# Two-axis tilting rotary table for vertical mills

**Who needs it and why**
- Job shops with a three-axis vertical mill want to cut five sides of a part in one holding.
- The unit sits on the mill's table, tilts the part and turns it.

**Part and fixtures**
- Part with fixture: 200 kg, its centre of mass up to 150 mm above the platter.
- Room for a 700 mm turning circle when level, and for anything within 275 mm of the tilt axis at every tilt.
- Existing fixtures fit a 310 mm platter with six 14 mm T-slots (DIN 650) at 60 degrees and an 82.55 mm pilot bore.

**Motion**
- Tilt: at least 100 degrees each way. Rotation: endless.
- Drive torque: 350 N m per axis when contouring, including what the weights take.
- Positioning: 45 degrees a second.
- Held still for heavy cuts: 1,200 N m in tilt, 600 N m in rotation.
- Accuracy: ±20 arc-seconds per axis.
- The part must not drop when power or air fails.

**Fit on the mill**
- At most 900 kg; 1,800 mm long and 600 mm deep when level, without leads.
- Platter face no more than 450 mm above the mill's table.
- Held by toe clamps, aligned on a 16 mm T-slot.
- The mill supplies two 200 V three-phase servo amplifiers of 8 A, 24 V signals, one spare position input, and air at 6.9 bar (8.3 at most) by 6 mm tube. There is no cooling circuit.

**Surroundings**
- Flood coolant and chips. Long contouring may warm the moving parts 20 °C above the base.

**Making**
- 50 a year, by a machine-building shop.
- It cannot grind threads, and its gear hobber cuts only cylindrical wheels.

**Design reasoning**

**What hangs on the axes**

The heaviest part weighs 200 × 9.81 = 1,960 N. With its centre of mass 150 mm over the platter it loads the tilt axis with nearly 290 N m when it lies on its side. Cutting asks for more: 600 N m held in rotation and 1,200 N m in tilt. So moving and holding are two jobs, and I give them separate means.

The first choice is how to carry the platter. A table on one tilting spindle leaves the far side open. But the part would then hang about 510 mm from the front bearing, and with 140 mm between bearings the rear one carries 1,960 × 510 / 140 = 7.1 kN from the part alone. A cradle between two housings puts about 1 kN on each end. I take the cradle. Its cheeks stand 806 mm apart, which clears the 700 mm turning circle.

I set the platter's face 3 mm below the tilt axis, so that tilting moves the part little. The axis height then follows from what swings underneath. The lowest corner of the cradle's front cover runs on a radius of 317 mm. A trough of 326 mm radius in the bed clears it by 9 and leaves 14 mm of iron over the cored underside. That puts the axis at 393.7 mm and the platter's face at 391, under the limit of 450.

**Turning, then holding still**

A direct-drive motor has no backlash. At a liquid-cooled shear of 30 kPa, 350 N m takes a rotor 220 mm across and 153 mm long, and the mill has no cooling circuit. A worm drive needs only a small servo. A single-start worm on a 72-tooth wheel, behind a 3:1 belt, gives 216:1. An 850 W servo with 5.4 N m then yields 5.4 × 216 × 0.35 = 408 N m, where 0.35 is my estimate for worm, belt and seals. At 1,800 rpm the axis turns 50 degrees a second.

The belt also saves depth. A braked servo in line with the tilt worm would reach 167 + 173 = 340 mm forward. With 297 mm at the rear that makes 637, before any coupling. Folded back beside the worm, the motor stays inside the outline.

The wheel is aluminium bronze, module 3, on a nitrided steel worm. At 408 N m the tooth force is 408 / 0.108 = 3.8 kN. Two taper rollers at the pulley's end take that thrust, and a needle bearing at the far end floats. A worm with two leads could take up backlash by sliding, but its thread wants grinding. I put the worm in a sleeve bored 2 mm off centre instead. Turning it 15 degrees moves the worm 0.52 mm toward the wheel.

Holding 1,200 N m on the teeth would load them with 11 kN, so an air brake grips each spindle directly. A ring piston of 347 cm² presses a 0.91 mm spring-steel disc on a fixed face. At 6.9 bar, less the return springs, it pushes 22.8 kN. Two faces at 107 mm and a friction of 0.15 hold 2 × 0.15 × 22,800 × 0.107 = 730 N m. One brake suits the rotary axis and one at each end suits the tilt, so a single design serves three places. The return springs need 10.5 mm of room and the model gives them 5: their pockets in the fixed faces must be 8.1 mm deep, not 2.6, before release.

Springs could apply the brake and air release it, which would hold without air. But 600 N m takes 18.7 kN of springs, which 347 cm² lifts only above 5.4 bar. A dip in the supply would make the brakes drag while contouring. I keep air-on brakes and give the tilt servo its own spring-applied brake for failures.

**A cradle that wants to hang down**

I estimate the cradle's own moment at 350 N m with the platter vertical, to be confirmed by weighing. That would leave the drive under 60 N m for the cut. A counterweight worth 205 N m at 150 mm radius weighs 139 kg and takes the unit past 900 kg. A gas spring on an 80 mm crank at the support end does the same: 2,600 N × 79 mm = 205 N m. It uses 125 of its 150 mm stroke at full tilt. A charge of 3,300 N would relieve the empty cradle by 55 N m more. But with 200 kg on its side, the weights would then take 200 N m of the tilt brakes' hold and leave 1,460 − 70 − 200 = 1,190 N m, just short of the 1,200.

**Heat, coolant and cables**

Between the drive end's bearing and the far brake lie 1.13 m of iron and steel, which grow 0.25 mm when 20 °C warmer than the base. The drive spindle therefore sits in preloaded taper rollers, and the support spindle in cylindrical rollers that let it slide. The far disc has 0.55 mm to its piston for this.

The platter overhangs a ring that carries its seal and falls outward. Coolant in the bore drains through a 59 mm sleeve. The rotary axis's cables and air hose pass through the hollow drive spindle and twist there. Since rotation is endless, nothing wired goes beyond the cradle.

**Making fifty**

Base, housings and cradle are grey iron, cast from foam. Foam needs no draft and no pattern drawn from the sand, which suits deep ribs and cored bays at this number. Most cored rooms get 8 mm fillets. Spindles, platter and the brakes' fixed faces are 42CrMo4, nitrided and then ground, so the spindles' bearing seats end in a relief for the wheel.

The hobber cannot cut a throated wheel, so its teeth are milled on five axes with a 2 mm ball and polished. I estimate 9.5 hours a wheel, or 950 hours a year. The worm's flanks are shaved true to its centres before nitriding. Hoods are 1.52 mm stainless sheet, cut by laser, rolled or bent, and brushed. The bevelled belt cover and the motor case are cast aluminium; the flat belt box is milled from plate.

I buy servos, belts, bearings, seals, gas spring, angle encoder, switches, valves and fasteners.

**Putting it together**

The rotary axis is built into the cradle first, then the drive end is built and screwed to its cheek. Both go onto the base. The support spindle is screwed to the other cheek and its housing slid over it, shimmed to height, pinned and screwed down. Only then is the shim under the far brake's disc chosen. Motor case, tilt drive and hoods follow. The gas spring goes in empty and is charged in place.

**Against the brief**

- Part: met for room once the two eye bolts, which stand 4 mm above the platter's face, are taken out, with 806 mm between cheeks and 326 mm round the axis. With 200 kg on its side, spring and part together outweigh the cradle by 205 + 290 − 350 = 145 N m. Near 65 degrees the spring pushes about 2,750 N and this grows to some 160, so 408 − 160 = 248 N m remain for contouring cuts. To be tested.
- Fixtures: met; 310 mm platter, six 14 mm slots at 60 degrees and 82.55 mm bore, as given.
- Tilt: met, 120 degrees each way against 100. The limit switch opens at 127 and a buffer stops the cradle at 133. Rotation is endless.
- Drive torque: 408 N m if the efficiency holds; to be tested. The servo gives it up to 1,500 rpm, or 42 degrees a second.
- Speed: met, 50 degrees a second against 45.
- Holding: 730 and 1,460 N m by calculation, less an estimated 35 N m a brake for dishing the disc. Rotation keeps a margin. In tilt the weights can take about 160 N m more, and 1,460 − 70 − 160 = 1,230 N m remain. That is only 30 N m to spare: a friction of 0.146 would already miss the need. To be tested, since friction decides. The empty cradle, too, takes up to about 155 N m of the drive.
- Accuracy: to be tested. The tilt is read directly by an encoder. The rotary axis relies on its gear, where 20 arc-seconds are 0.010 mm at the pitch circle. A milled wheel and an unground worm make this the weakest point. If it misses, the axis needs an encoder of its own, and the mill a second position input.
- Power or air failure: met in tilt while the belt is whole, as the servo's brake holds 19 × 216 = 4,100 N m against some 160; missed in rotation. The worm locks only at rest, so a belt that breaks in motion is a remaining risk. The mill's control has therefore still to be set to compare the tilt encoder with the servo's, and to put on both tilt brakes when they differ by more than 0.2 degrees of tilt. The worm's backlash and one skipped belt tooth make 0.13 together. How far the cradle falls by then is to be tested. In rotation only the worm is left to stop an off-centre part on a tilted platter, and whether it does is to be tested. The axis needs a spring-applied brake like the tilt servo's, at the cost of 36 mm in length and two more cores through the drive spindle. Two things have to be worked out for it: a way for the lines round the brake, since they run where it will stand, and a larger plug for them that still passes the cable guide.
- Mass and size: met, about 780 kg against 900 and 1,636 × 545 mm against 1,800 × 600, with the platter's face at 391 mm against 450. When tilted, the cradle sweeps 317 mm to front and rear.
- Mill: met for two 16 mm locating holes, four clamp pockets, and 6.9 A per servo against 8. The tilt encoder takes the spare position input, and the valves bear 10 bar against 8.3. Whether the 24 V signals can feed the tilt servo's brake, at 0.4 A, must be asked of the buyer.
- Coolant and heat: sealing to be tested; 0.25 mm of growth fits the far disc's 0.55 mm.
- Making: no thread is ground and no wheel hobbed; whether the shop has 950 hours a year on five axes is still open.

The two axes' power plugs have the same size and contacts. Swapped, each amplifier would drive the other axis's motor, and labels alone would not prevent it. So the plugs are coded, and neither enters the other's socket. The two matching sockets, marked tilt and rotary, must come in the box for the amplifiers' cables; they aren't in the model yet.

The model below still has the unbraked rotary servo and the shallow spring pockets, and both hold up its release.

design.py (build123d, millimetres) builds the pieces and their assembly, and ends with product, the parts list, where each made piece names the folder of its shop programs. Part 1 of 6:

FILE: design.py
"""Two-axis trunnion rotary table with a 310 mm platter.

x runs along the tilt axis toward the drive end, -y is the front, z = 0 is the mill's table. The castings and hoods have
their origin under the middle of the base. The three spindle stations (tilt drive, rotary, tilt support) share one
brake and seal stack, drawn along z from the spindle's nose inward. The driven spindles run in preloaded taper rollers,
the support spindle in cylindrical rollers, which let the cradle grow as it warms. Both axes share one worm drive, drawn
along z from the middle of the worm toward its pulley.
"""
from math import acos, asin, atan2, cos, degrees, hypot, pi, radians, sin, sqrt, tan

from build123d import *


# ---------------------------------------------------------------- main sizes
AXIS_Z = 393.7
HALF_W = 167  # half the width of base, housings and cradle, and the radius of the housings' tops
SWING_R, TROUGH_X = 326, 436  # the trough in the bed clears the swinging belt cover by 9
TILT_RANGE = 120
PLATTER_ANGLE = 9
SHEET, SHEET_BREAK = 1.52, 0.3  # the stainless covers; their cut edges are brushed off
BEND_R = 2
GASKET, GASKET_FREE = 0.8, 1.0  # squeezed and as cut
SLIP, TIGHT = 0.03, 0.03  # clearance of a pilot and interference of a bearing seat, on the diameter
WIDE_SLIP = 0.08  # clearance of the large pilots that an O-ring seals
PIN_FIT = 0.02  # how far a dowel's seat is reamed under its size
BREAK, LEAD_IN = 0.5, 1.5  # chamfers on cut edges, and where a seal or bearing enters
RELIEF_R = 1.5  # the half-round relief at a ground shoulder
CENTRE_HOLE = 6  # of 60 degrees, in shafts that are ground between centres
CORE_R = 8  # fillet in the cored rooms
DRILL_POINT = 118
WASHER_T = 1.6

# base
BASE_X = 668
BED_Z, PEDESTAL_Z = 84, 155
HOUSING_X = 466  # inner faces of pedestals and housings
SADDLE_R, BED_EDGE_R = 55, 8
RELIEF_X, RELIEF_Z, RELIEF_RUN = 436, 18, 28
CLAMP_X, CLAMP_Z, CLAMP_POCKET = 526, 44, (76, 24, 25)
LUG_X, LUG_Y, LUG_Z = 606, 295, 72
BASE_WALL, BASE_RIB, BED_UNDER, SADDLE_UNDER, PEDESTAL_UNDER, BED_BAYS = 16, 14, 54, 85, 123, 5
CHIP_SLOT = (100, 32)  # on each side of the middle rib in every bay; chips and coolant leave the trough here
FOOT_GRIP, FOOT_BOSS, FOOT_SUNK, DOWEL_D, LOCATOR_D, LOCATOR_RIB = 95, 36, 2, 12, 16, 30
FOOT_X, FOOT_Y = (504, 630), 100  # screws into the drive housing
HOUSING_MID = (HOUSING_X + BASE_X) / 2
FOOT_ROOM_X, FOOT_ROOM_Y, FOOT_ROOM_TOP = (484, 646), 76, {1: 202, -1: 228}  # cored under each housing
FLANK_W, FLANK_Z, FLANK_Y = 134, (189, 280), 112  # cored in the support housing's sides
# Each housing is located by a round dowel and a diamond pin. The support housing is shimmed to height, and its pins are drawn from above
FOOT_DOWEL, DOWEL_IN = 50, 20
DIAMOND_D, DIAMOND_LAND, DIAMOND_ANGLE = 11.96, 3, 30  # the relieved end lets the holes' distances differ by 0.08 either way
HOLD_PITCH, HOLD_Y, HOLD_Z, HOLD_SEAT, HOLD_WASHER_T = 80, 142, 185, (128, 30, 44), 3

# cradle
CRADLE_X, CHEEK_X, CHEEK_R = 461, 403, 163
DECK_Z, KEEL_Z = 335, 128
CORNER_X, CORNER_SLOPE = 44, 1.5  # the lower corners' chamfer
GUSSET, GUSSET_Y, GUSSET_R, WELL_R, EDGE_R = 28, 74, 36, 8, 2
LIFT_X, LIFT_Y, EYE_ANGLE = 180, 127, 70
FILL_AT = (131, 133)
SIGHT_X, SIGHT_Z, SIGHT_SCREWS = 67, 232, 33
CONDUIT_Z, CONDUIT_D, CONDUIT_FLARE = 402, 30, 36  # cable way at 45 degrees from the drive spindle's bore to the motor bay
FUNNEL_W, FUNNEL_WALL, FUNNEL_FROM = 54, 9, 345  # the cable way is widened inside cheek and deck
BAY_X, BAY_TOP, BAY_FLOOR, BAY_WALL = 442, 316, 144, 14
GEAR_BLOCK_X, CORE_WINDOW = (-95, 195), (-400, -200, 175, 295)
SIGHT_SUNK, SIGHT_RECESS = 10, 40
DRAIN_AT, DRAIN_Z = (108, 132), 206  # the keel's plug empties the worm's bore and, by a cross drilling, the gear chamber's floor

# a buffer on the drive cheek runs in a groove of the housing, whose ends stop the cradle behind the limit switch
STOP_R, STOP_GROOVE, STOP_PIN, STOP_SUNK, BUFFER = 124, (40, 22), (20, 50), 28, (32, 20)
# a V-ring on each housing wipes the cheek outside that groove, and keeps coolant and chips from it and from the nose seal
V_RING_SEAT, V_RING_GROOVE, V_RING_SECTION = 300, (7, 4), (4.5, 6, 6.5)  # the groove's width and depth; the body's height and width, the lip's height

# platter
PLATTER_D, PLATTER_T, PILOT_D = 310, 50.8, 82.55
NOSE_Z = 340  # the platter's underside
SLOT_THROAT, SLOT_HEAD, SLOT_HEAD_H, SLOT_FLOOR = 14, 24.6, 9.9, 23  # T-slot 14, DIN 650
SLOT_ENDS = (85.1, 61.9)  # short and long slots in turn
CENTRING_RINGS = (83, 101, 119, 137)
SKIRT_R, SKIRT_H = 170, 27
SKIRT_FALL, SKIRT_SCREW_R, SKIRT_GRIP, SKIRT_PILOT = 1, 140, 15, (234, 4)
PLATTER_HUB, RING_DEEP = 23, 0.6

# spindle stack, depths from the nose
NOSE_D, NOSE_PILOT, NOSE_CIRCLE, NOSE_PAIR = 160, 4, 125, 15
SPINDLE_BORE, TAIL_D, PILOT_DEEP, SUPPORT_HOLLOW, NOSE_RING = 64, 80, 76, 110, 98
NOSE_GRIP, CYLINDER_SUNK, CAP_SUNK, CAM_SUNK, SCALE_SUNK = 30, 11, 7, 6, 4.5  # under the nose screws; counterbores
SEAT_D, SEAT_RIM = 20, 2.5  # the screws' seats in the cheeks are drilled, and a ring fills the drill's cone under each head
MAIN_BEARING, MAIN_U = (130, 180, 32), 32  # taper roller 32926
REAR_BEARING, REAR_U = (90, 125, 23), 177  # taper roller 32918
NOSE_SEAL, TAIL_SEAL, PLATTER_SEAL, WORM_SEAL = (160, 190, 15), (80, 100, 7), (220, 250, 15), (28, 40, 7)  # DIN 3760
FRONT_U, CHAMBER_U, WHEEL_U, ANVIL_U, BRAKE_U, FLOOR_U, BACK_U, CAP_U, END_U = 5, 72, 91, 148, 160, 184, 207, 230, 232
CHAMBER_D, CYLINDER_D, CYLINDER_CIRCLE, CYLINDER_LAND = 252, 300, 280, 39.5
PISTON_D, PISTON_BORE, DISC_D, DISC_T = 256, 146, 228, 0.91
DISC_GAP, BRAKE_STROKE = 0.3, 0.55  # the free disc's room to anvil and piston; the cradle grows toward the piston by 0.012 a kelvin
PISTON_U = BRAKE_U + DISC_GAP + DISC_T + BRAKE_STROKE
SHIM_T = 0.46  # under disc, wheel and support housing; each thickness is chosen at assembly, for gap, tooth contact and centre height
SHIM_U = BRAKE_U + DISC_GAP - SHIM_T
STRAPS, STRAP_R, STRAP_W, STRAP_T, STRAP_SLIT = 4, 121.5, 11, 0.76, 2  # leaves that let the piston stroke and hold it from turning without play
STRAP_FREE, STRAP_END = 25, 30  # degrees to each side of a leaf's screw
STRAP_RELIEF, STRAP_POCKET = (244, 14, 1.5), (12, 5)  # in the anvil: a ring for the leaves, and pockets for the screws' heads
CYLINDER_U = BRAKE_U + STRAP_T
RIM_U = CYLINDER_U + WASHER_T  # the piston's face outside the disc
SPRING_ROW, SPRING_STEP = 5, 6  # return springs between two leaves, and the degrees from one to the next
SPRINGS, SPRING_SEAT, SPRING_ROOM = SPRING_ROW * STRAPS, 8.5, 10.5  # together 900 N, about three times the drag of the piston's O-rings
SPRING_U = RIM_U - SPRING_ROOM
WHEEL_CIRCLE, CAP_D, CAP_CIRCLE, CAP_TAPS = 110, 158, 142, 118
HUB_U, CAP_SPIGOT, CAP_RECESS = 172, 6, (108, 3)  # the recess centres the angle encoder
CAP_SHELF = CAP_U - CAP_RECESS[1] - TAIL_SEAL[2]
PORT_U, PORT_OFFSET = 174, 55  # air port into the gallery round the brake cylinder
PORT_RECESS = [(CYLINDER_D / 2 + r, PORT_U + u) for r, u in ((-1, -7.5), (1, -2.5), (1, 2.5), (-1, 7.5))]  # keeps the ports' edges off the passing O-ring
CORD, GROOVE_W, GROOVE_DEEP, GROOVE_R = 3, 4, 2.4, 0.75
THIN_CORD, THIN_W, THIN_DEEP = 2, 2.7, 1.5  # the static O-rings and their grooves
LOCKNUT_THREAD, LOCKNUT = (90, 2), (104, 120, 16, 10, 4)  # KM18: face, outside, height, width and depth of the slots
GREASE_THREAD, GREASE_RING_T = (8, 1), 0.3  # the platter's main bearing lies over the oil; this ring under its cup keeps the grease in
NIPPLE_WELL, WEEP_D = (26, 12), 8
SEAL_RING_T, GUTTER, PAD_BORE, PISTON_PLAY = 1, (77, 124, 8), 200, 0.12
HUB_SEAL, HUB_BORE, HUB_SUNK, HUB_RING_U = (130, 160, 12), REAR_BEARING[0] + WIDE_SLIP, 11, 140  # the oil ends here, and the brake runs dry
ANVIL_SPIGOT, ANVIL_BORE, ANVIL_RELIEF, ANVIL_RING_U = 8, 146, 2, 144
GALLERY_RINGS, GALLERY, AIR_U, AIR_SLANT, PISTON_RING_U = (166, 187), (171, 182), 178, 21, 179
AIR_SPOT = (5, 3)  # spot face in the gallery's floor, square to the slanted air hole
MAIN_SEAT, REAR_SEAT = MAIN_BEARING[0] + TIGHT, REAR_BEARING[1] - TIGHT
MAIN_END, REAR_END = MAIN_U + MAIN_BEARING[2], REAR_U + REAR_BEARING[2]
THREAD_END = REAR_END + LOCKNUT[2] + 1
ANVIL_T, PISTON_T, CYLINDER_T, CAP_T = BRAKE_U - ANVIL_U, FLOOR_U - PISTON_U, BACK_U - CYLINDER_U, CAP_U - BACK_U
NOSE_BORES = [(NOSE_SEAL[1], FRONT_U + 1 + NOSE_SEAL[2]), (MAIN_BEARING[1] - TIGHT, MAIN_END), (168, CHAMBER_U)]  # diameter and depth: seal, cup, shoulder
TAIL_BORES = [(CYLINDER_D, ANVIL_U), (CHAMBER_D, CHAMBER_U)]  # brake cylinder, gear chamber

# linings of the driven spindles' bores
SLEEVE_BORE, SLEEVE_FLANGE, SLEEVE_SEAT, SLEEVE_CIRCLE, SLEEVE_SUNK = 59, 8, (66, 20), 73, 3.5
SLEEVE_U, LINING_D, SLEEVE_D = PILOT_DEEP - PLATTER_T, PILOT_D - 0.25, SPINDLE_BORE - 0.5
PILOT_FLOOR = SLEEVE_U + SLEEVE_FLANGE
FAIRLEAD_BORE, FAIRLEAD_SLOT, FAIRLEAD_PITCH, FAIRLEAD_LENGTH, FAIRLEAD_R = 24, (26, 13), 23, 14, 2

# floating bearings of the support spindle
FLOAT_MAIN, FLOAT_REAR = (130, 180, 24), (90, 125, 18)  # cylindrical rollers NU1926 and NU1918
FLOAT_MAIN_U, FLOAT_REAR_END = MAIN_END - FLOAT_MAIN[2], BACK_U - CAP_SPIGOT - 0.2
FLOAT_REAR_U, SUPPORT_LAND = FLOAT_REAR_END - FLOAT_REAR[2], HUB_SEAL[0] - 0.1
CIRCLIP_T, CIRCLIP_GROOVE, CIRCLIP_GAP = 2.5, 2.7, 12
SHAFT_CIRCLIP, BORE_CIRCLIP = (127.6, 4), (182.5, 5)  # snap rings SW 130 and SB 180: groove diameter, width of the wire
INNER_SPACER_D, OUTER_SPACER_BORE = 96, 116

# worm drive
MODULE, WHEEL_TEETH, PRESSURE_ANGLE, CENTRES = 3, 72, 20, 135  # single start, right hand, straight flanks in the axial section
LEAD, WHEEL_D, TIP_ROOM = pi * MODULE, MODULE * WHEEL_TEETH, MODULE / 4
ROOT_ROUND = 0.7  # the wheel's flanks run true for the whole tip room, of which the eccentric uses 0.52; the round root lies so far beyond
BACKLASH = 0.12  # as cut; the eccentric carrier takes it up in 5 of its 15 degrees, and keeps 0.26 for wear
WORM_D, WORM_HALF, WORM_RUN_OUT, WORM_NECK, WORM_END_D = 48, 31, 36, 19, 24
WORM_TIP, WORM_ROOT, THROAT_R = WORM_D / 2 + MODULE, WORM_D / 2 - MODULE - TIP_ROOM, WORM_D / 2 - MODULE
WHEEL_RIM, WHEEL_FACE, WHEEL_BEVEL, WHEEL_MOUTH = 115.5, 36, 2.5, 1.5
WHEEL_SHOULDER, DISC_U = WHEEL_U - WHEEL_FACE / 2 - SHIM_T, BRAKE_U + DISC_GAP
HUB_FROM, DOWEL_OUT = WHEEL_U + WHEEL_FACE / 2, 12  # the screws hold 900 N m by friction; two dowels, pressed into the wheel, take what is beyond
DOWEL_SLIP_D, DOWEL_POSITION = DOWEL_D + SLIP, 0.02  # their holes in spindle and hub; one jig holds the places in all three pieces
HUB_LENGTH = SHIM_U - HUB_FROM
# Both thrust bearings sit at the pulley's end. The far end is slim enough to pass the wheel:
# set to the middle of its slots, the carrier draws out while the worm is unscrewed from the teeth.
WORM_BEARING, WORM_NEAR = (32, 58, 17), 140  # taper rollers 320/32, face to face, and where their cones meet
NEEDLE_BEARING, WORM_FAR, NEEDLE_RACE, NEEDLE_SHOULDER = (17, 29, 20), -62, 21, 25  # NKI 17/20, which floats; place of its shoulders, and their diameters
WORM_SEAT, NEEDLE_SEAT, NEEDLE_BORE = WORM_BEARING[0] + TIGHT / 2, NEEDLE_BEARING[0] + TIGHT / 2, NEEDLE_BEARING[1] - TIGHT / 2
INNER_CUP, NEAR_CUP, WORM_START = WORM_NEAR - WORM_BEARING[2], WORM_NEAR + WORM_BEARING[2], WORM_FAR - NEEDLE_BEARING[2] - 1
CONE_NUT_THREAD, CONE_NUT = (30, 1.5), (38, 45, 7, 5, 2)  # KM6: face, outside, height, width and depth of the slots
THRUST_RING, WORM_WAY = (48, 5), 2 * WORM_TIP + 0.5  # the ring backs the inner cup on a shoulder that the worm's thread passes
CARRIER_D, ECCENTRIC, CARRIER_FLANGE, CARRIER_CIRCLE, CARRIER_RING, CARRIER_T = 70, 2, 100, 86, 108, 10
CARRIER_CORE, CARRIER_SLOT, SUMP_WALL = (57, -48, 98), 30, 22  # cored relief; arc of the slots
CARRIER_WINDOW = (12, 59, 25, 30)  # floor, half length, and from where and by how many degrees its ends flare round the wheel
CARRIER_FLAT = CENTRES - WHEEL_RIM - 1.5  # beyond the window
NUT_THREAD, NUT_H, NUT_SPIGOT, NUT_RING, NUT_TAKE_UP, NUT_RELIEF, NUT_RECESS = (62, 1.5), 22, 9, 4.5, 1, 3, (50, 12)
NUT_FLOOR, CARRIER_SHOULDER = NEAR_CUP + NUT_SPIGOT - NUT_TAKE_UP, INNER_CUP - THRUST_RING[1]
CARRIER_END, CARRIER_TOP = WORM_START - 2, HALF_W + CARRIER_T
BELT_PITCH, BELT_LENGTH, BELT_W, BELT_BACK, BELT_LINE = 5, 650, 15, 1.7, 1.14  # 5M
BIG_TEETH, SMALL_TEETH, PULLEY_W, PULLEY_HUB, PULLEY_OUT = 72, 24, 16.5, 13.5, 20
PULLEY_Z, PULLEY_LENGTH = HALF_W + PULLEY_OUT, PULLEY_W + PULLEY_HUB
BELT_GROOVE, GROOVE_FLARE, TIP_R = (3.2, 2.2), 6, 0.5  # 5M: width and depth, degrees of each flank, radius of the tips
BIG_HUB, SMALL_HUB, FLANGE_BORE, FLANGE_T, FLANGE_FIT = 44, 31.5, 32, 2, 0.05
WORM_KEY, MOTOR_KEY = (8, 7, 22, 4, 3.3), (6, 6, 25, 3.5, 2.8)  # DIN 6885: width, height, length, depth in shaft and in hub
BIG_D, SMALL_D = (BELT_PITCH * n / pi for n in (BIG_TEETH, SMALL_TEETH))
BELT_STRAIGHT = BELT_LENGTH - pi * (BIG_D + SMALL_D) / 2
BELT_CENTRES = (BELT_STRAIGHT + sqrt(BELT_STRAIGHT**2 - 2 * (BIG_D - SMALL_D) ** 2)) / 4
MOTOR_RISE = (9, -14)  # over the worm: tilt, rotary
MOTOR_SQUARE, MOTOR_SPIGOT, MOTOR_CIRCLE, MOTOR_SHAFT = 130, 110, 145, (19, 58)  # servo 130
MOTOR_LENGTHS = (173, 137)  # tilt, with its holding brake; rotary
PLATE_SIZE, PLATE_SLOTS, MOTOR_WINDOW = (174, 140, 9.53), (154, 56), (138, 134)
VALVE_SIZE, VALVE_HOLES, ELBOW_HEIGHT, ELBOW_REACH = (70, 22, 30), 20, 15, 20

# home and limit switches
SENSOR_D, SENSOR_GAP, SENSOR_LENGTH, LIMIT_LENGTH, SENSOR_NUT = 12, 1.5, 84, 50, (18, 6)
SENSOR_WASHER = (22, 2)  # seals the thread of the switch that reaches into the oil
DOG_R, DOG_U = 88, 125
CAM_R, CAM_LOW, CAM_BORE, CAM_MOUTH, CAM_FILLET, CAM_STEP, CAM_T = 50, 42, 52, 3, 6.5, 20, 34
LIMIT_U, HOME_U = 245, 259  # the cam's two tracks
# At the range's ends the lobe still covers half of the limit switch. It has left its face so many degrees on; then 0.12 s remain at full speed.
OVERTRAVEL, BRAKING = 7, 6
STOP_ANGLE = TILT_RANGE + OVERTRAVEL + BRAKING
BRACKET_R, BRACKET_T, BRACKET_W, BRACKET_H, BRACKET_TOE, BRACKET_BEND = 84, 2.28, 62, 42, 46, 3

# counterbalance
ANCHOR_Y, ANCHOR_Z, CRANK_R, CRANK_T, CRANK_WEB, CRANK_CIRCLE = 255, 52, 80, 18, 15, 56
POST_FLATS, POST_HEAD, POST_THREAD, POST_STUD, PIVOT_THREAD = 41, 20, 24, 36, 16
SUPPORT_END_U, CRANK_PILOT, SCALE_D, SCALE_T, SCALE_HUB_D = 250, (32, 6), 130, 18, 96
CRANK_PLAY = 0.12  # on its pilot, which is not ground
SCALE_GAP = 0.3  # round the encoder's hub; the pilots and the bearing's play put it 0.1 off centre at most
STRUT_TUBE, STRUT_ROD, STRUT_STROKE, EYE_W = (40, 210), 20, 150, 15
ANCHOR_WAY = degrees(atan2(ANCHOR_Y, AXIS_Z - ANCHOR_Z))
STRUT_LENGTH = hypot(ANCHOR_Y, AXIS_Z - ANCHOR_Z) - CRANK_R
PIN_X = CRADLE_X + SUPPORT_END_U + CRANK_T
PIN_Y, PIN_Z = CRANK_R * sin(radians(ANCHOR_WAY)), AXIS_Z - CRANK_R * cos(radians(ANCHOR_WAY))
STRUT_X = PIN_X + 8

# hoods and covers
HOOD_R, HOOD_Z, RIM_W, RIM_R = HALF_W + SHEET, 157, 3, 170
HOOD_SCREW_X, HOOD_SCREW_ANGLES, HOOD_SCREW_Z = (484, 646), (-80, -40, 0, 40, 80), (175, 315)
PANEL_TOP, PANEL_SCREW_X, PANEL_SCREW_Z = 401, (479, 648), (173, 238, 326)
VISOR, VISOR_DROP = 36, 24
SIDE_PLUG_Z = 352
BALANCE_X, BALANCE_Z, TAIL_Y, TAIL_TOP, TAIL_KNEE, TAIL_Z = 764, 148, 297, 300, 76, 20
FLOOR_Y, DRAIN_D = (80, 230), 6  # where the balance hood's floor slopes, and the drain at its foot
END_RIM, END_SPIGOT = 5, 3.5
PILLAR_FLATS, PILLAR_THREAD, PILLAR_STUD, PILLAR_R = 14, 8, 12, 158
NECK_AT, NECK_D, NECK_W = 75, 12, 30  # lets a cable tie pass between a long pillar and the hood
COVER_X, COVER_TOP, COVER_RIM, COVER_DEEP, COVER_WALL = 455, 333, 6, 67, 6
COVER_FACE_X, COVER_FACE_Z, COVER_FACE_CORNER, COVER_R = 421, (192, 304), 26, 6
COVER_PITCH, COVER_ROWS, COVER_TOP_SEAT, COVER_SPOT = 117.3, (136, 323), 20, 11
COVER_BOSS, COVER_DRAFT, COVER_DROP = 18, 2, 2.5
COVER_SIDE_SCREWS, REAR_SIDE_SCREWS = ((446, 271), (430, 179)), ((453, 271), (437, 179))
BOX_X, BOX_Z, BOX_DEEP, BOX_WALL, BOX_BACK, LID_T = (465, 860), (165, 407), 71, 14, 8, 6.35  # depth and back count from the housing
KEY_WAY = 36  # through the box's back, for the key of the worm nut's lock screw
COVER_Y, HOOD_MID = HALF_W + GASKET, HALF_W + SHEET / 2
HOOD_SWEEP = 180 - degrees(asin((BOX_Z[1] + 0.2 - AXIS_Z) / HALF_W))  # from the rear over the top, down to the belt box
LID_COLUMNS, LID_ROWS = 94.5, 65.7
CASE_X, CASE_TOP, CASE_WALL, CASE_BACK, CASE_NOTCH, CASE_PLATE_T = 860, 382, 8, 14, 190, 4.76
CASE_FROM, CASE_FLANGE = BASE_X + GASKET, 12
LIP_Y, LIP_TOP, LIP_FOOT = 162.3, 421, {1: CASE_TOP, -1: BOX_Z[1]}  # the case's walls rise inside the hood, past its rear and front edge
HOOD_SEAL_R, HOOD_SEAL_Z = 5, 412.5  # half-round foam between lip and hood, squeezed by 1.4
CASE_SCREW_X, CASE_SCREW_Z, CASE_WINDOW = (693, 735, 817, 852), (165, 199, 264, 330, 370), (704, 843, 174, 360)
JUNCTION, JUNCTION_CHAMFER, JUNCTION_LID = (68, 90, 35), (13, 31), 6.35
JUNCTION_ROOM, JUNCTION_R, LEDGE_Y = (-21.5, 21.5, -70, -14), 6.5, -56  # the cables lie in a ledge at the room's foot
GRIP_SIZE, GRIP_Y, GRIP_SCREWS, GRIP_SQUEEZE, CABLE_PLAY = (42, 12, 9), -63, 35, 0.5, 1  # a saddle clamps them there
JUNCTION_X, JUNCTION_TOP, SCALE_BOX_X, SCALE_BOX_TOP = (733, 802), 358, -712, 390
JUNCTION_LID_HOLES = [(0, -7), (-27, -55), (27, -55)]
JUNCTION_MOUNTS = [(-26, -7), (26, -7), (-18.5, -75), (18.5, -75)]
CABLE_PITCH, CABLE_HEIGHT, CABLE_WAY = 17, 18, (0, -35, 34)
GROMMET_BORE, GROMMET_D, GROMMET_LIP = 28, 40, 2  # lines the way from a box into the machine; the inner plugs pass it
BUSH_WALL, BUSH_LENGTH, BUSH_SQUEEZE = 1.5, 12, 0.2  # seals a cable in its box
AXIS_CABLES, SCALE_CABLES = ((-CABLE_PITCH / 2, CABLE_PITCH / 2), 11), ((0,), 9)  # places and diameter
PIPE_D, PIPE_WALL, PIPE_R, PIPE_OUT, PIPE_KNEE_Z = 6, 1, 20, 28, 176  # joins the two tilt brakes
# Under the duct, steel clips hold the pipe to the bed; others, on spacers, hold the scale's lead beside it and take its pull
PIPE_CLIP_T, BAND_T, LEAD_SPACER, PIPE_CLIP_X, LEAD_CLIP_X = 1, 1.6, 7, (-405, -135, 135, 405), (-380, 0, 350, 380)
PIPE_RUN, PIPE_SOCKET = (445, HALF_W + PIPE_D / 2, 49), 10  # where it enters the duct; its depth in a fitting
UNION_REACH, EXHAUST_D, EXHAUST_LENGTH = 24, 27, 68
DUCT_X, DUCT_TOP, DUCT_STEP, DUCT_Z, DUCT_OUT, DUCT_SCREW_X = 431, 72, 56, 32, 20, 423

COIL_AT, COIL_R, COIL_PITCH, COIL_EYE, COIL_ENTRY = (1290, 130, 6), 330, 17, 115, (1000, 290, 6)
LEAD_LANES, LEAD_LENGTHS = (-1.5, 1, 2, 3, 4, 5), (2575, 3150, 3440, 3760, 4080, 4500)
AXIS_PLUG, SCALE_PLUG = (34, 70), (26, 60)

PITCH = {3: 0.5, 4: 0.7, 5: 0.8, 6: 1, 8: 1.25, 10: 1.5, 12: 1.75, 16: 2, 24: 3}
CLEAR = {3: 3.4, 4: 4.5, 5: 5.5, 6: 6.6, 8: 9, 10: 11, 12: 13.5, 16: 17.5}
CAP_HEAD = {3: (5.5, 2.5), 4: (7, 3), 5: (8.5, 4), 6: (10, 5), 8: (13, 6), 10: (16, 8), 12: (18, 10), 16: (24, 14)}
BUTTON_HEAD = {5: (9.5, 2.75, 3), 6: (10.5, 3.3, 4)}
G18, G14, G12 = (9.73, 0.907), (13.16, 1.337), (20.96, 1.814)  # pipe threads: diameter, pitch


# ---------------------------------------------------------------- places; z of each points out of the work
UP, DOWN, FRONT, REAR, RIGHT, LEFT = (0, 0, 1), (0, 0, -1), (0, -1, 0), (0, 1, 0), (1, 0, 0), (-1, 0, 0)
FLIP = Rot(180, 0, 0)
ON_BASE = (Align.CENTER, Align.CENTER, Align.MIN)
UNDER = (Align.CENTER, Align.CENTER, Align.MAX)


def spot(x, y, z, out, across=None):
    return Location(Plane((x, y, z), x_dir=across or (REAR if out[0] else RIGHT), z_dir=out))


def front(x, z, out=0):
    return spot(x, -HALF_W - out, z, FRONT)


def rear(x, z, out=0):
    return spot(x, HALF_W + out, z, REAR, LEFT)


def on_arch(x, angle):
    return Pos(x, 0, AXIS_Z) * Rot(angle, 0, 0) * Pos(0, 0, HALF_W)


def polar(r, angle):
    return r * cos(radians(angle)), r * sin(radians(angle))


def circle(d, count, z=0, start=0):
    return [Pos(*polar(d / 2, start + 360 * k / count), z) for k in range(count)]


def raised(places, by):
    return [p * Pos(0, 0, by) for p in places]


def within(frames, places):
    return [f * p for f in frames for p in places]


TILT = spot(CRADLE_X, 0, AXIS_Z, RIGHT, DOWN)
ROTARY = spot(0, 0, NOSE_Z, DOWN, RIGHT)
SUPPORT = spot(-CRADLE_X, 0, AXIS_Z, LEFT, DOWN)
STATIONS = [TILT, ROTARY, SUPPORT]
SPINDLES = [TILT, ROTARY * Rot(0, 0, 90 - PLATTER_ANGLE), SUPPORT]
PLATTER = Pos(0, 0, NOSE_Z) * Rot(0, 0, 90 + PLATTER_ANGLE)
WORM_AT = [(CRADLE_X + WHEEL_U, AXIS_Z - CENTRES), (CENTRES, NOSE_Z - WHEEL_U)]
CARRIERS = [spot(x, 0, z, FRONT, toward) for (x, z), toward in zip(WORM_AT, (UP, LEFT))]
WORMS = [CARRIERS[0], CARRIERS[1] * Rot(0, 0, PLATTER_ANGLE * WHEEL_TEETH)]
MOTOR_AT = [(x + sqrt(BELT_CENTRES**2 - rise**2), z + rise) for (x, z), rise in zip(WORM_AT, MOTOR_RISE)]
MOTORS = [front(x, z) for x, z in MOTOR_AT]
BELTS = [front(x, z, PULLEY_OUT + (PULLEY_W - BELT_W) / 2) * Rot(0, 0, degrees(asin(rise / BELT_CENTRES))) for (x, z), rise in zip(WORM_AT, MOTOR_RISE)]
CRANK = SUPPORT * Pos(0, 0, SUPPORT_END_U) * Rot(0, 0, -ANCHOR_WAY)
ANCHOR = spot(-BASE_X, ANCHOR_Y, ANCHOR_Z, LEFT)
STRUT_WAY = (0, -sin(radians(ANCHOR_WAY)), cos(radians(ANCHOR_WAY)))
STRUT = spot(-STRUT_X, ANCHOR_Y, ANCHOR_Z, STRUT_WAY)
VALVES = [front(745, 364, BOX_BACK), front(-110, 240)]
JUNCTIONS = [*(rear(x, JUNCTION_TOP, GASKET + CASE_PLATE_T) for x in JUNCTION_X), rear(SCALE_BOX_X, SCALE_BOX_TOP, SHEET)]
CABLE_BOXES, CABLE_LIDS = raised(JUNCTIONS, GASKET), raised(JUNCTIONS, JUNCTION[2] + 2 * GASKET)
GRIP, GRIP_HOLES = Pos(0, GRIP_Y, CABLE_HEIGHT), circle(GRIP_SCREWS, 2)

NOSE_HOLES = [p for side in (-1, 1) for p in circle(NOSE_CIRCLE, 3, 0, 180 + side * NOSE_PAIR)]
PLATTER_HOLES = within([Pos(0, 0, PLATTER_T) * Rot(0, 0, 180)], NOSE_HOLES)
NOSE_THREADS = [p * Pos(0, 0, -NOSE_PILOT) * FLIP for p in NOSE_HOLES]
SLOTS = [(SLOT_ENDS[k % 2], 60 * k) for k in range(6)]
CRANK_HOLES, CRANK_THREADS = circle(CRANK_CIRCLE, 6, CRANK_WEB, 30), circle(CRANK_CIRCLE, 6, SUPPORT_END_U, 30 - ANCHOR_WAY)
CRANK_PIN, POST_PIN = Pos(CRANK_R, 0, CRANK_T), Pos(0, 0, PIN_X - BASE_X)
WHEEL_HOLES, DISC_HOLES = circle(WHEEL_CIRCLE, 8), circle(WHEEL_CIRCLE, 8, 0, 22.5)
WHEEL_DOWELS = DISC_HOLES[::4]
CYLINDER_HOLES = circle(CYLINDER_CIRCLE, 8, 0, 22.5)
STRAP_HOLES = circle(2 * STRAP_R, STRAPS)
STRAP_THREADS = [p * FLIP for p in raised(STRAP_HOLES, RIM_U - PISTON_U)]
SPRING_HOLES = [p for k in range(SPRING_ROW) for p in circle(2 * STRAP_R, STRAPS, 0, 180 / STRAPS + (k - (SPRING_ROW - 1) / 2) * SPRING_STEP)]
CAP_HOLES, CAP_TAP_HOLES = circle(CAP_CIRCLE, 6), circle(CAP_TAPS, 8, 0, 22.5)
BRACKET_HOLES, SCALE_HOLES = CAP_TAP_HOLES[3:5], CAP_TAP_HOLES[::2]
CAM_HOLES, SLEEVE_HOLES = circle((SPINDLE_BORE + TAIL_D) / 2, 3), circle(SLEEVE_CIRCLE, 3, 0, 60)
FAIRLEADS = circle(2 * FAIRLEAD_PITCH, 2)
CARRIER_HOLES = within([Pos(0, ECCENTRIC, HALF_W)], circle(CARRIER_CIRCLE, 4, 0, 45))
NUT_LOCK = spot(0, ECCENTRIC - CARRIER_FLANGE / 2, HALF_W + CARRIER_T / 2, FRONT)  # a set screw on the pulley end's nut
TURNING_HOLES = within([Pos(0, ECCENTRIC, CARRIER_TOP)], circle(CARRIER_CIRCLE, 2))  # a pin spanner turns the carrier by these
SPANNER_HOLES = circle(49, 2, NUT_H)
KEY_HOLES = circle(CARRIER_CIRCLE, 4, PULLEY_W, 45)  # key and pin spanner reach the carrier through the worm's pulley
MOTOR_HOLES = circle(MOTOR_CIRCLE, 4, 0, 45)
PLATE_HOLES = [Pos(i * PLATE_SLOTS[0] / 2, j * PLATE_SLOTS[1] / 2) for i, j in ((-1, 0), (1, -1), (1, 1))]  # the first lies between the belt's spans
VALVE_SCREWS = [Pos(VALVE_HOLES / 2 + side * VALVE_HOLES / 2, side * 7) for side in (-1, 1)]
SKIRT_HOLES = circle(2 * SKIRT_SCREW_R, 6, 0, 30)
FOOT_Z = {1: PEDESTAL_Z, -1: PEDESTAL_Z + SHIM_T}
FOOT_HOLES = [spot(x, y, PEDESTAL_Z, DOWN) for x in FOOT_X for y in (-FOOT_Y, FOOT_Y)]
DOWEL_HOLES = [spot(HOUSING_MID, y, PEDESTAL_Z, DOWN) for y in (-FOOT_Y, FOOT_Y)]
FOOT_SHIMS = [Pos(-HOUSING_MID, 0, PEDESTAL_Z) * Rot(0, 0, angle) for angle in (0, 180)]
SHIM_SLOTS = [Pos(side * HOLD_PITCH / 2, HOLD_Y) for side in (-1, 1)]
DOWEL_SLOT = Pos(0, HOLD_Y)
HOLD_THREADS, HOLD_DOWELS = within(FOOT_SHIMS, SHIM_SLOTS), within(FOOT_SHIMS, [DOWEL_SLOT])
HOLD_SEATS = raised(HOLD_THREADS, HOLD_Z - PEDESTAL_Z)
LOCATOR_HOLES = [spot(side * HOUSING_MID, 0, 0, DOWN) for side in (1, -1)]  # for pins that stand in the mill's T-slot
FOOT_SEATS = raised(FOOT_HOLES, FOOT_GRIP)
FOOT_MOUTHS = raised(FOOT_SEATS, FOOT_SUNK)
EYE_HOLES = [Pos(side * LIFT_X, -side * LIFT_Y, DECK_Z) for side in (1, -1)]
DECK_PLUGS = [Pos(side * LIFT_X, side * LIFT_Y, DECK_Z) for side in (1, -1)]
TOP_PLUGS = [on_arch(side * HOUSING_MID, 0) for side in (1, -1)]
SIDE_PLUG = front(-HOUSING_MID, SIDE_PLUG_Z)
TILT_OIL_PLUGS = [rear(HOUSING_MID, SIDE_PLUG_Z), spot(HOUSING_X, 120, WORM_AT[0][1] - 28, LEFT)]  # filler at the oil's level; drain, free when the cradle is tilted
ROTARY_OIL_PLUGS = [Pos(*FILL_AT, DECK_Z), spot(*DRAIN_AT, KEEL_Z, DOWN), rear(DRAIN_AT[0], DRAIN_Z)]  # filler, drain, end of the cross drilling
GREASE_PORT = front(-45, NOSE_Z - MAIN_U + 2)  # into the room over the platter's main bearing
SUPPORT_GREASE_PORT = front(-CRADLE_X - MAIN_U + 4, 370)  # the same at the support end, sunk under the hood
WEEP_HOLE = spot(-CRADLE_X - WHEEL_U, 0, FOOT_ROOM_TOP[-1], DOWN)  # drains the support end's chamber through its foot, between the shims
STOP_SEAT = TILT * Pos(-STOP_R, 0)
LINK_PORTS = [rear(side * (CRADLE_X + PORT_U), AXIS_Z - PORT_OFFSET) for side in (1, -1)]
UNION_MOUTHS = [port * spot(0, -UNION_REACH, PIPE_OUT, FRONT) for port in LINK_PORTS]
BRAKE_PORTS = [front(CRADLE_X + PORT_U, AXIS_Z - PORT_OFFSET), front(PORT_OFFSET, NOSE_Z - PORT_U)]
BRACKETS = [TILT, TILT * Rot(0, 0, -90)]  # of the home switch above the cam, and of the limit switch behind it
SENSORS = [BRACKETS[0] * spot(-CAM_R - SENSOR_GAP, 0, HOME_U, LEFT), spot(0, -DOG_R - DOWEL_D / 2 - SENSOR_GAP, NOSE_Z - DOG_U, FRONT)]
LIMIT_SWITCH = BRACKETS[1] * spot(-CAM_R - SENSOR_GAP, 0, LIMIT_U, LEFT)
DOG_SEAT = Pos(0, -DOG_R, WHEEL_FACE / 2)
SENSOR_HOLE, SIGHT_HOLE = front(0, NOSE_Z - DOG_U), rear(SIGHT_X, SIGHT_Z)
AIR_HOLE = Pos(CYLINDER_D / 2, 0, AIR_U - CYLINDER_U) * Rot(0, 90 + AIR_SLANT, 0)  # from the gallery to the room behind the piston
CHEEK_REACH = CRADLE_X - CHEEK_X + WELL_R
CHEEK_HOLES = [station * p * Pos(0, 0, -CHEEK_REACH) * FLIP for station in (TILT, SUPPORT) for p in NOSE_HOLES]
CHEEK_SEATS = raised(CHEEK_HOLES, NOSE_PILOT + NOSE_GRIP - CHEEK_REACH)
BAY_PASS, CASE_PASS = front(228, 174), front(820, 360)  # wires and air to the valves
CLAMP_PILLARS = [spot(x, BAY_WALL - HALF_W, z, REAR, LEFT) for x, z in ((775, 368), (258, 254))]  # hold the lines on both sides of the tilt joint
CLAMP_T, CLAMP_GROOVES = 7, {"signal": (11, 8), "power": (25, 8), "air": (39, 5.8)}  # height over the pillar, diameter
CLAMPS, CLAMP_HOLES = raised(CLAMP_PILLARS, HALF_W - BAY_WALL), [Pos(), Pos(0, 50)]
TIE_RAIL = Pos(CASE_FROM + CASE_FLANGE, 100, 320)  # the lines are tied to this in the motor case
TIE_PILLARS = [spot(x, BAY_WALL - HALF_W, z, REAR, UP) for x, z in ((250, 174), (228, 222))]  # and to these in the cradle
RAIL_LENGTH, RAIL_W, RAIL_T, RAIL_BEND, RAIL_FOOT, RAIL_SLOT = 148, 32, 4.76, 5, 34, (9, 5)
JOINT_Y, JOINT_RISE = 146, 2  # the plug pairs lie between rail and case plate, so that their cores clear the rail's edge
JOINT_OUT, TAIL_LENGTH = {"Micro-Fit": 8, "Mega-Fit": 14}, 57  # from a pair's middle to its back, and to the end of the lead's jacket
RAIL_HOLES = [spot(0, y, 8 - RAIL_FOOT, RIGHT) for y in (-7, 7)]
CLIP_T, CLIP_REACH, CLIP_LINES = 2.4, 10, {"Hose clip": 6, "Wire clip": 4.5}  # keep the lines off the rotary belt
CLIPS = {"Hose clip": [front(x, z) * Rot(0, 0, 180) for x, z in ((165, 192), (92, 196), (10, 250))], "Wire clip": [front(165, 156)]}
CLIP_HOLES = [place for places in CLIPS.values() for place in places]
PIPE_CLIPS, LEAD_CLIP_HOLES = ([rear(x, PIPE_RUN[2] - CLIP_REACH) for x in xs] for xs in (PIPE_CLIP_X, LEAD_CLIP_X))
LEAD_CLIPS = raised(LEAD_CLIP_HOLES, LEAD_SPACER)
TIE_MOUNT, TIE_MOUNT_SIZE = front(-50, 205), (22, 15, 9)  # for the rotary valve's wires
# The motor case has an earth screw each for the tilt lead, the cradle's bond and the case plate's bond; the boxes' screws go into that plate's bare threads
LEAD_EARTH, *BOND_EARTHS = (spot(CASE_FROM + CASE_FLANGE, y, 245, RIGHT) for y in (70, 100, 130))
CRADLE_EARTH, PLATE_EARTH = spot(420, BAY_WALL - HALF_W, 292, REAR), JUNCTIONS[0] * Pos(0, -80, -CASE_PLATE_T) * FLIP
EARTH_HOLES, LUG_T = [LEAD_EARTH, CRADLE_EARTH, *BOND_EARTHS], 1.8
SERVO_SOCKETS = {length: [spot(x, 0, -length, DOWN) for x in (22, -22)] for length in MOTOR_LENGTHS}  # power, encoder
SCALE_SOCKET = spot(0, 1 - SCALE_D / 2, SCALE_T / 2, FRONT)
SCALE_GRIP = spot(-TAIL_D / 2, 0, SCALE_T / 2, LEFT)  # where the hub's set screw bears on the spindle
VALVE_PORTS = [spot(VALVE_SIZE[0] / 2, 0, 20, RIGHT), spot(-VALVE_SIZE[0] / 2, 0, 14, LEFT)]
INLET_PORTS = [spot(0, 0, -16, DOWN), Pos(-7, 0, 28), Pos(7, 0, 28)]
AIR_INLET = Pos(825, 120, HOOD_Z + CASE_WALL)
CASE_VENT = spot(705, 60, HOOD_Z, DOWN)  # the valves' spent air sweeps the covers and leaves here with any moisture
BREATHERS = [front(560, 376), front(-50, 258)]  # of the two gear chambers, under the belt covers


def hood_holes(side):
    xs = [side * x for x in HOOD_SCREW_X]
    flat = rear if side > 0 else front
    return [on_arch(x, a) for a in HOOD_SCREW_ANGLES for x in xs] + [flat(x, z) for z in HOOD_SCREW_Z for x in xs]


def cover_holes(face, sides):
    rows = [face(k * COVER_PITCH, z) for z in COVER_ROWS[::-1] for k in range(-3, 4)]
    return rows + [face(side * x, z) for side in (-1, 1) for x, z in sides]


PANEL_HOLES = [rear(-x, z) for x in PANEL_SCREW_X for z in PANEL_SCREW_Z]
COVER_HOLES = cover_holes(front, COVER_SIDE_SCREWS)
COVER_SEATS = raised(COVER_HOLES[:7], GASKET + COVER_TOP_SEAT) + raised(COVER_HOLES[7:], GASKET + COVER_RIM)
REAR_HOLES = cover_holes(rear, REAR_SIDE_SCREWS) + [rear(SIGHT_X + side * SIGHT_SCREWS, SIGHT_Z) for side in (-1, 1)]
BOX_MID = (sum(BOX_X) / 2, sum(BOX_Z) / 2)
LID_HOLES = [front(BOX_MID[0] + k * LID_COLUMNS, z, BOX_DEEP) for k in (-1, 0, 1) for z in (BOX_Z[0] + BOX_WALL / 2, BOX_Z[1] - BOX_WALL / 2)]
LID_HOLES += [front(x, BOX_MID[1] + (k - 1.5) * LID_ROWS, BOX_DEEP) for k in range(4) for x in (BOX_X[0] + BOX_WALL / 2, BOX_X[1] - BOX_WALL / 2)]
BOX_HOUSING_HOLES, BOX_CASE_HOLES = [front(492, 192), front(492, 372), front(600, 192)], [front(688, 372), front(832, 187)]
CASE_HOLES = [spot(BASE_X, y, z, RIGHT) for y in (-140, 140) for z in (190, 310)]
CASE_PLATE_HOLES = [rear(x, z) for x in CASE_SCREW_X[1:3] for z in CASE_SCREW_Z[::4]] + [rear(x, z) for x in CASE_SCREW_X[::3] for z in CASE_SCREW_Z[1:4]]
CASE_END_HOLES = [spot(CASE_X, y, CASE_TOP - 12, RIGHT) for y in (-120, 0, 120)]
LONG_PILLARS = [spot(BASE_X, y, AXIS_Z + z, RIGHT) for y, z in (polar(PILLAR_R, 36), polar(PILLAR_R, 144))]
SHORT_PILLARS = [spot(-BASE_X, y, AXIS_Z + z, LEFT) for y, z in (polar(PILLAR_R, 30), polar(PILLAR_R, 150), (-140, -205), (20, -205))]
DUCT_HOLES = [rear(k * DUCT_SCREW_X, (DUCT_TOP + DUCT_STEP) / 2 + 1) for k in (-1, 0, 1)]


# ---------------------------------------------------------------- features
def turned(*points, mode=Mode.ADD):
    """A profile of (radius, z), revolved about z; a third number chamfers that corner."""
    with BuildSketch(Plane.XZ) as profile:
        Polygon(*(p[:2] for p in points), align=None)
        for r, z, size in (p for p in points if len(p) > 2 and p[2]):
            chamfer(profile.vertices().sort_by_distance((r, z))[0], size)
    revolve(profile.sketch, Axis.Z, mode=mode)


def ring(bore, outside, z0, z1, mode=Mode.ADD, edge=0):
    turned((bore / 2, z0, edge), (outside / 2, z0, edge), (outside / 2, z1, edge), (bore / 2, z1, edge), mode=mode)


def undercut(d, z, way=1):
    """Relief for the grinding wheel, on the seat of this diameter that runs one way from a shoulder at z."""
    with BuildSketch(Plane.XZ) as relief:
        with Locations((d / 2 + RELIEF_R, z + way * RELIEF_R)):
            SlotCenterToCenter(2 * RELIEF_R, 2 * RELIEF_R)
    revolve(relief.sketch, Axis.Z, mode=Mode.SUBTRACT)

def o_ring_groove(d, z, inside=False, width=GROOVE_W, deep=GROOVE_DEEP):
    ring(*((d - 1, d + 2 * deep) if inside else (d - 2 * deep, d + 1)), z - width / 2, z + width / 2, Mode.SUBTRACT)


def face_groove(mean_d, z, width=GROOVE_W, deep=GROOVE_DEEP):
    with BuildSketch(Plane.XZ) as groove:
        with Locations((mean_d / 2, z)):
            RectangleRounded(width, 2 * deep, GROOVE_R)
    revolve(groove.sketch, Axis.Z, mode=Mode.SUBTRACT)


def outline(points, radius=0):
    with BuildSketch() as shape:
        Polygon(*points, align=None)
        if radius:
            fillet(shape.vertices(), radius)
    return shape.sketch


def oblong(u0, u1, v0, v1, radius=0):
    return outline(corners(u0, u1, v0, v1), radius)


def along_x(shape, x0, x1, mode=Mode.ADD):
    """A sketch in (y, z), from x0 to x1."""
    extrude(Plane.YZ.offset(min(x0, x1)) * shape, abs(x1 - x0), dir=RIGHT, mode=mode)


def along_y(shape, y0, y1, mode=Mode.ADD):
    """A sketch in (x, z), from y0 to y1."""
    extrude(Plane.XZ.offset(-min(y0, y1)) * shape, abs(y1 - y0), dir=REAR, mode=mode)


def along_z(shape, z0, z1, mode=Mode.ADD):
    extrude(Plane.XY.offset(z0) * shape, z1 - z0, dir=UP, mode=mode)


def cored(*rooms):
    """Rooms in a casting, filleted all round; each is a polygon in (x, z), and the y of its two ends."""
    cores = []
    for points, y0, y1 in rooms:
        with BuildPart() as room:
            along_y(outline(points), y0, y1)
            fillet(room.edges(), CORE_R)
        cores.append(room.part)
    add(cores, mode=Mode.SUBTRACT)


def corners(u0, u1, v0, v1):
    (u0, u1), (v0, v1) = sorted((u0, u1)), sorted((v0, v1))
    return [(u0, v0), (u1, v0), (u1, v1), (u0, v1)]


def boss(places, d, height, mode=Mode.ADD):
    with Locations(*places):
        Cylinder(d / 2, height, align=ON_BASE, mode=mode)


def drill(places, d, depth):
    with Locations(*places):
        Cylinder(d / 2, depth, align=UNDER, mode=Mode.SUBTRACT)


def tap(places, size, depth, pitch=None):
    """A blind thread; the core hole goes two pitches further and ends in the drill's point."""
    pitch = pitch or PITCH[size]
    core, floor = round(size - pitch, 1) / 2, -depth - 2 * pitch
    with BuildPart() as hole:
        turned((0, 0), (size / 2, 0), (size / 2, -depth), (core, -depth - pitch / 2), (core, floor), (0, floor - core / tan(radians(DRILL_POINT / 2))))
    with Locations(*places):
        add(hole.part, mode=Mode.SUBTRACT)


def lead_in(places, d, size=LEAD_IN):
    with Locations(*places):
        Cone(d / 2, d / 2 + size, size, align=UNDER, mode=Mode.SUBTRACT)


def counterbore(places, size, depth, sunk):
    drill(places, CLEAR[size], depth)
    drill(places, CAP_HEAD[size][0] + (2 if size >= 10 else 1), sunk)


def hexagon(flats, z0, z1, mode=Mode.ADD):
    with BuildSketch() as shape:
        RegularPolygon(flats / 2, 6, major_radius=False)
    along_z(shape.sketch, z0, z1, mode)


def arch(radius, foot):
    """Round over the tilt axis, straight down to the foot; in (y, z)."""
    with BuildSketch() as shape:
        with BuildLine():
            ThreePointArc((radius, AXIS_Z), (0, AXIS_Z + radius), (-radius, AXIS_Z))
            Polyline((-radius, AXIS_Z), (-radius, foot), (radius, foot), (radius, AXIS_Z))
        make_face()
    return shape.sketch


def folded(start, heading, steps, t=SHEET):
    """Section of a sheet whose middle runs from start. A step is a straight length or (angle to the left, inside radius)."""
    with BuildSketch() as shape:
        with BuildLine():
            ends = []
            for side in (t / 2, -t / 2):
                way = heading
                first = at = Vector(start) + Vector(polar(side, way + 90))
                for step in steps:
                    if isinstance(step, tuple):
                        angle, r = step[0], (step[1] + t / 2) * (1 if step[0] > 0 else -1) - side
                        centre = at + Vector(polar(r, way + 90))
                        at = ThreePointArc(at, *(centre + Vector(polar(r, way - 90 + a)) for a in (angle / 2, angle))) @ 1
                        way += angle
                    else:
                        at = Line(at, at + Vector(polar(step, way))) @ 1
                ends.append((first, at))
            for a, b in zip(*ends):
                Line(a, b)
        make_face()
    return shape.sketch


def tub(half, top, bottom, corner):
    """The cradle's side outline in (x, z): square above, chamfered below."""
    knee = bottom + corner * CORNER_SLOPE
    return [(half, top), (-half, top), (-half, knee), (corner - half, bottom), (half - corner, bottom), (half, knee)]


def keyseat(shaft_d, key, z):
    width, _, length, deep, _ = key
    with BuildSketch(Plane.YZ.offset(shaft_d / 2 - deep)) as seat:
        with Locations((0, z)):
            SlotOverall(length, width, rotation=90)
    extrude(seat.sketch, deep + 1, mode=Mode.SUBTRACT)


def mouths(station):
    """Where the bores of a station open, at the nose and at the tail."""
    nose, tail = (NOSE_Z - DECK_Z - SKIRT_PILOT[1], NOSE_Z - KEEL_Z) if station is ROTARY else (FRONT_U, BACK_U)
    return (station * Pos(0, 0, nose) * FLIP, nose), (station * Pos(0, 0, tail), tail)


def cylinder_threads(station):
    return within([station * Pos(0, 0, ANVIL_U)], CYLINDER_HOLES)


def spindle_bores(station):
    """Seats of nose seal and main bearing, gear chamber, and seat of the brake cylinder."""
    for (mouth, u), bores in zip(mouths(station), (NOSE_BORES, TAIL_BORES)):
        for d, floor in bores:
            drill([mouth], d, abs(floor - u))
        lead_in([mouth], bores[0][0])
    lead_in([station * Pos(0, 0, NOSE_BORES[0][1]) * FLIP], NOSE_BORES[1][0])
    lead_in([station * Pos(0, 0, ANVIL_U)], CHAMBER_D)
    with BuildPart(mode=Mode.PRIVATE) as recess:
        turned(*PORT_RECESS)
    add(station * recess.part, mode=Mode.SUBTRACT)
    tap(cylinder_threads(station), 8, 13)


def carrier_mouth(carrier):
    return carrier * Pos(0, ECCENTRIC, HALF_W)


def worm_bore(carrier):
    """The carrier's seat; the drain opens into its blind end."""
    drill([carrier_mouth(carrier)], CARRIER_D, 2 * HALF_W - SUMP_WALL)
    lead_in([carrier_mouth(carrier)], CARRIER_D)
    tap(within([carrier], CARRIER_HOLES), 6, 12)


def air_port(places, depth=32):
    """G1/8 port, drilled on into the brake cylinder's seat or the gear chamber."""
    tap(places, G18[0], 9, G18[1])
    drill(places, 4, depth)


def oil_port(places, depth):
    """G1/4 port."""
    drill(places, G14[0], 15)
    drill(places, 11.8, depth)


# ---------------------------------------------------------------- castings
def base_casting():
    with BuildPart() as base:
        half = [(RELIEF_X, RELIEF_Z), (RELIEF_X + RELIEF_RUN, 0), (BASE_X, 0), (BASE_X, PEDESTAL_Z), (HOUSING_X, PEDESTAL_Z), (HOUSING_X, BED_Z)]
        with BuildSketch(Plane.XZ) as side:
            Polygon(*half, *((-x, z) for x, z in half[::-1]), align=None)
            fillet([v for v in side.vertices() if v.Y == BED_Z], SADDLE_R)
            fillet([v for v in side.vertices() if v.Y <= RELIEF_Z and abs(v.X) < BASE_X], 30)
        extrude(amount=HALF_W, both=True)
        saddle = [e for e in base.edges() if abs(e.center().Y) > HALF_W - 1 and abs(e.center().X) < HOUSING_X + 1 and e.center().Z > BED_Z - 1]
        fillet(saddle, BED_EDGE_R)
        # lug for the counterbalance's anchor
        along_x(outline([(HALF_W, 0), (LUG_Y, 0), (LUG_Y, LUG_Z), (HALF_W, PEDESTAL_Z)]), -BASE_X, -LUG_X)
        # trough for the cradle's swing
        boss([spot(-TROUGH_X, 0, AXIS_Z, RIGHT)], 2 * SWING_R, 2 * TROUGH_X, Mode.SUBTRACT)
        # pockets for the toe clamps
        with BuildSketch(*(Plane(face(end * CLAMP_X, CLAMP_Z)) for end in (-1, 1) for face in (front, rear))):
            RectangleRounded(*CLAMP_POCKET[:2], 10)
        extrude(amount=-CLAMP_POCKET[2], mode=Mode.SUBTRACT)
        # ribbed underside; the end bays rise under the saddles
        pitch, open_z = (2 * HOUSING_X + BASE_RIB) / BED_BAYS, -2 * CORE_R
        inner = [corners(k * pitch - HOUSING_X, (k + 1) * pitch - BASE_RIB - HOUSING_X, open_z, BED_UNDER) for k in range(1, BED_BAYS - 1)]
        start = HOUSING_X + BASE_RIB - pitch
        last = [(start, open_z), (HOUSING_X, open_z), (HOUSING_X, SADDLE_UNDER), (TROUGH_X + CORE_R, BED_UNDER), (start, BED_UNDER)]
        bays = [*inner, last, [(-x, z) for x, z in last[::-1]]]
        pedestals = [corners(end * (HOUSING_X + BASE_WALL), end * (BASE_X - BASE_WALL), open_z, PEDESTAL_UNDER) for end in (1, -1)]
        cored(*((bay, side * BASE_RIB / 2, side * (HALF_W - BASE_WALL)) for bay in bays for side in (1, -1)))
        cored(*((room, side * LOCATOR_RIB / 2, side * (HALF_W - CLAMP_POCKET[2] - BASE_RIB)) for room in pedestals for side in (1, -1)))
        with BuildSketch(Plane.XY.offset(BED_UNDER - CORE_R)):
            with GridLocations(pitch, BASE_RIB + CHIP_SLOT[1], BED_BAYS, 2):
                RectangleRounded(*CHIP_SLOT, CORE_R)
        extrude(amount=BED_Z, mode=Mode.SUBTRACT)
        # bosses for the drive housing's screws, each webbed to the front or rear wall
        with BuildSketch(Plane.XY.offset(PEDESTAL_Z - FOOT_GRIP - FOOT_SUNK)):
            for x, y, _ in (mouth.position for mouth in FOOT_MOUTHS):
                with Locations((x, y)):
                    Circle(FOOT_BOSS / 2)
                with Locations((x, y * (1 + FOOT_BOSS / 2 / FOOT_Y))):
                    Rectangle(BASE_RIB, FOOT_BOSS)
        extrude(amount=FOOT_GRIP)
    return base.part
